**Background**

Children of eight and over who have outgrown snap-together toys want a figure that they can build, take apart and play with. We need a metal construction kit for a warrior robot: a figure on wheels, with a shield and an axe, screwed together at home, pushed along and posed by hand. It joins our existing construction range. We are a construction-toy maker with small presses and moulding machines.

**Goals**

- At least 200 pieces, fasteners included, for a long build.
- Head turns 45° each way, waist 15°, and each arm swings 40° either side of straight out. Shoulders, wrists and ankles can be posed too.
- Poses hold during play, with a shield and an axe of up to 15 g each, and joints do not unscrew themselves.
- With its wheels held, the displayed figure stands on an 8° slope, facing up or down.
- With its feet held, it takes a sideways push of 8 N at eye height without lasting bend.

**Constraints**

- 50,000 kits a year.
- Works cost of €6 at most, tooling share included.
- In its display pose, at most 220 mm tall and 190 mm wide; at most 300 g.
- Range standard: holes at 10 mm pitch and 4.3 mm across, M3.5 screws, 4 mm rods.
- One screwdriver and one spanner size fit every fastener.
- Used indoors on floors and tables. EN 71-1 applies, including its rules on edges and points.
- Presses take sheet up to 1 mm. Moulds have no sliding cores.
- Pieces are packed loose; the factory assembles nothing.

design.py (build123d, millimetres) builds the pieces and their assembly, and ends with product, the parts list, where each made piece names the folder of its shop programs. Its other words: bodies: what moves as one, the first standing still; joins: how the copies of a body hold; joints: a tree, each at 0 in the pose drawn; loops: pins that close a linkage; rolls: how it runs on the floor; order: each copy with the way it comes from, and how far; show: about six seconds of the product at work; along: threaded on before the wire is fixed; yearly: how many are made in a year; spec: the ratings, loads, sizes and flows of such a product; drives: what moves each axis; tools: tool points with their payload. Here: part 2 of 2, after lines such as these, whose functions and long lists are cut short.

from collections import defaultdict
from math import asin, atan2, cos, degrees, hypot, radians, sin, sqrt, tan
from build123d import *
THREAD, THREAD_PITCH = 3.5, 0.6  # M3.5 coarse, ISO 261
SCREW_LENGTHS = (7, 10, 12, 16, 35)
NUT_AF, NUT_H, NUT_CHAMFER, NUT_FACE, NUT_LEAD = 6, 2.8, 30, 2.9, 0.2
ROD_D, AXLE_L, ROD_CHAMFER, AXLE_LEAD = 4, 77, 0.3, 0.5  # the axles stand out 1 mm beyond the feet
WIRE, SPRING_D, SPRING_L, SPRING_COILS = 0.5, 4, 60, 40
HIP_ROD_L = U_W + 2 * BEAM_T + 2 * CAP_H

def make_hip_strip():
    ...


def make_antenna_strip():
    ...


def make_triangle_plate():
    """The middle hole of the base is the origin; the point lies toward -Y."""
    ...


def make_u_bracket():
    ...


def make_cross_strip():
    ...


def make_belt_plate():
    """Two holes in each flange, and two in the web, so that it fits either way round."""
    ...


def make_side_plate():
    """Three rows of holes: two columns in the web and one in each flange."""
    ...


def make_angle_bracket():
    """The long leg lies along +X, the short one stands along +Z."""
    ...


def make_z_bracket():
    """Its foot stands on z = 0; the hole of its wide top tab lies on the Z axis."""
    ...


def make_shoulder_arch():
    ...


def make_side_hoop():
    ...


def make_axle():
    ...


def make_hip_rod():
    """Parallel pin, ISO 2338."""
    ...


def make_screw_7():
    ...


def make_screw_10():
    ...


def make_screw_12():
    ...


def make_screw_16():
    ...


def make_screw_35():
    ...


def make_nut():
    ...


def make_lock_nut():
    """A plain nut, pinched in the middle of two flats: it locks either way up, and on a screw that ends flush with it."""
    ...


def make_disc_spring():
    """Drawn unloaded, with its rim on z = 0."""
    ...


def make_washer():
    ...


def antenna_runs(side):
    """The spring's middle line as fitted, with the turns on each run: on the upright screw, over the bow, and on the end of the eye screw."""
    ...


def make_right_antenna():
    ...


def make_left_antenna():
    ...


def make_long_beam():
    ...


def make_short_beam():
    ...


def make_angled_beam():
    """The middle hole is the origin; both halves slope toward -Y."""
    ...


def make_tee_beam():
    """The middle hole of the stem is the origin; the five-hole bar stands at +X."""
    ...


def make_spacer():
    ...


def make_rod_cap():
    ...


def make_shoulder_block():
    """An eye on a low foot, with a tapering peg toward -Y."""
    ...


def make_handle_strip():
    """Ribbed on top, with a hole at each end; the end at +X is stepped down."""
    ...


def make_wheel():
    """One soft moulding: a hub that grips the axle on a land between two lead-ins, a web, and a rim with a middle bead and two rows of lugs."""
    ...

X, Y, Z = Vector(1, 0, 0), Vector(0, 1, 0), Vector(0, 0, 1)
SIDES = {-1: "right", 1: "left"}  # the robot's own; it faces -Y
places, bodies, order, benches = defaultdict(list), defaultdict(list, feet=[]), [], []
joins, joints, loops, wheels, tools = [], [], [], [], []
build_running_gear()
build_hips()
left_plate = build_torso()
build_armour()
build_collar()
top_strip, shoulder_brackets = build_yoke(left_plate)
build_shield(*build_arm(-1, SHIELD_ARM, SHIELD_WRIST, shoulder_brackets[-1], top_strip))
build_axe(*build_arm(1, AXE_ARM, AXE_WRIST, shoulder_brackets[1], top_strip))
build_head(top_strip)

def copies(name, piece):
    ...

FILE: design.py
if __name__ == "__main__":
    assembly = Compound(children=[
        *copies("Hip strip", make_hip_strip()),  # Hip strip
        *copies("Antenna strip", make_antenna_strip()),  # Antenna strip
        *copies("Triangle plate", make_triangle_plate()),  # Triangle plate
        *copies("U bracket", make_u_bracket()),  # U bracket
        *copies("Cross strip", make_cross_strip()),  # Cross strip
        *copies("Belt plate", make_belt_plate()),  # Belt plate
        *copies("Side plate", make_side_plate()),  # Side plate
        *copies("Angle bracket", make_angle_bracket()),  # Angle bracket
        *copies("Z bracket", make_z_bracket()),  # Z bracket
        *copies("Shoulder arch", make_shoulder_arch()),  # Shoulder arch
        *copies("Side hoop", make_side_hoop()),  # Side hoop
        *copies("Axle", make_axle()),  # Axle
        *copies("Hip rod", make_hip_rod()),  # Hip rod
        *copies("Right antenna", make_right_antenna()),  # Right antenna
        *copies("Left antenna", make_left_antenna()),  # Left antenna
        *copies("Long beam", make_long_beam()),  # Long beam
        *copies("Short beam", make_short_beam()),  # Short beam
        *copies("Angled beam", make_angled_beam()),  # Angled beam
        *copies("Tee beam", make_tee_beam()),  # Tee beam
        *copies("Yellow spacer", make_spacer()),  # Yellow spacer
        *copies("Red spacer", make_spacer()),  # Red spacer
        *copies("Rod cap", make_rod_cap()),  # Rod cap
        *copies("Shoulder block", make_shoulder_block()),  # Shoulder block
        *copies("Handle strip", make_handle_strip()),  # Handle strip
        *copies("Wheel", make_wheel()),  # Wheel
        *copies("Screw 7", make_screw_7()),  # Screw 7
        *copies("Screw 10", make_screw_10()),  # Screw 10
        *copies("Screw 12", make_screw_12()),  # Screw 12
        *copies("Screw 16", make_screw_16()),  # Screw 16
        *copies("Screw 35", make_screw_35()),  # Screw 35
        *copies("Nut", make_nut()),  # Nut
        *copies("Lock nut", make_lock_nut()),  # Lock nut
        *copies("Disc spring", make_disc_spring()),  # Disc spring
        *copies("Washer", make_washer()),  # Washer
    ])

PLATED, RED, YELLOW, GREY, BLACK = "nickel", "#c8232f plastic", "#dba226 plastic", "#6f8b8e plastic", "#1e2628 plastic"


def made(name, material, finish, **more):
    return {name: {"folder": name.lower().replace(" ", "_"), "material": material, "finish": finish, **more}}


def thread(male, start, end):
    return {"male": male, "d": THREAD, "pitch": THREAD_PITCH, "from": list(start), "to": list(end)}


def fastener(name, sold_as, male, end):
    return {name: {"bought": sold_as, "material": "steel", "finish": PLATED, "threads": [thread(male, Vector(), Z * end)]}}


pieces = {"Washer": {"bought": "ISO7089 M4"}, "Hip rod": {"bought": f"ISO2338 {ROD_D}x{HIP_ROD_L:g}"}}
for screw_length in SCREW_LENGTHS:
    grade = ", property class 8.8" if screw_length == 35 else ""  # a push at the head bends the waist screw
    pieces |= fastener(f"Screw {screw_length}", f"pan head screw M{THREAD}x{screw_length}, JIS B 1111, cross recess H2{grade}", True, -screw_length)
pieces |= fastener("Nut", f"hexagon nut M{THREAD}, ISO 4032", False, NUT_H)
pieces |= fastener("Lock nut", f"all-metal self-locking nut M{THREAD}, centre lock, prevailing torque to ISO 2320", False, NUT_H)
pieces["Disc spring"] = {"bought": "disc spring DIN 2093 A, 8 x 4.2 x 0.4, 210 N", "material": "spring steel 51CrV4", "finish": "phosphated, dark grey", "grams": 0.11, "flexible": True}
for spring_side, side_name in SIDES.items():  # the same spring, bowed two ways; the coils at its ends are the nuts of two screws
    pieces[f"{side_name.title()} antenna"] = {
        "bought": f"compression spring {WIRE} x {SPRING_D} x {SPRING_L}, {SPRING_COILS} coils, plain ends, wire tips rounded", "material": "stainless spring steel 301", "finish": "stainless steel",
        "flexible": True, "threads": [thread(False, line @ 0, line @ 1) for line, _ in antenna_runs(spring_side)[::2]]}
pieces |= made("Hip strip", "steel HC420LA", PLATED)  # DC01 would take a set under a push at the head
for piece_name in ("Antenna strip", "Triangle plate", "U bracket", "Cross strip", "Belt plate", "Side plate", "Angle bracket", "Z bracket", "Shoulder arch", "Side hoop"):
    pieces |= made(piece_name, "steel DC01", PLATED)
pieces |= made("Axle", "mild steel S235", PLATED)
for piece_name, colour in (("Long beam", GREY), ("Short beam", GREY), ("Shoulder block", GREY), ("Handle strip", GREY), ("Angled beam", RED), ("Tee beam", YELLOW)):
    pieces |= made(piece_name, "ABS", colour)
pieces |= made("Yellow spacer", "ABS", YELLOW, folder="spacer") | made("Red spacer", "ABS", RED, folder="spacer")
pieces |= made("Rod cap", "TPE", YELLOW) | made("Wheel", "TPE", BLACK)

product = {
    "name": "Construction kit toy robot",
    "yearly": 50000,
    "pieces": pieces,
    "bodies": dict(bodies),
    "joins": joins,
    "joints": joints,
    "loops": loops,
    "drives": [],  # unpowered: pushed along and posed by hand
    "tools": tools,
    "rolls": {"along": [0, -1, 0], "wheels": wheels},
    "order": order,
    "spec": {"grams": 250, "size": [None, None, 200], "use": "toy"},
    "show": [
        {"move": {"roll": 80, "neck": -30, "waist": -8, "ankles": 0, "shoulders": 0}, "seconds": 1.2},
        {"move": {"right arm": 11, "right wrist": 40, "shield": 135, "left arm": -45, "left wrist": -30, "axe": -120, "neck": 25, "waist": 10, "shoulders": -8}, "seconds": 1.5},
        {"move": {"roll": 130, "left arm": 5, "left wrist": -25, "axe": -20, "right arm": -45, "right wrist": 0, "waist": -10, "shoulders": 3, "ankles": 4, "neck": 0}, "seconds": 1.2},
        {"move": {"roll": 0, "left arm": 0, "left wrist": 0, "axe": 0, "right arm": 0, "shield": 0, "waist": 0, "shoulders": 0, "ankles": 0}, "seconds": 2},
    ],
}
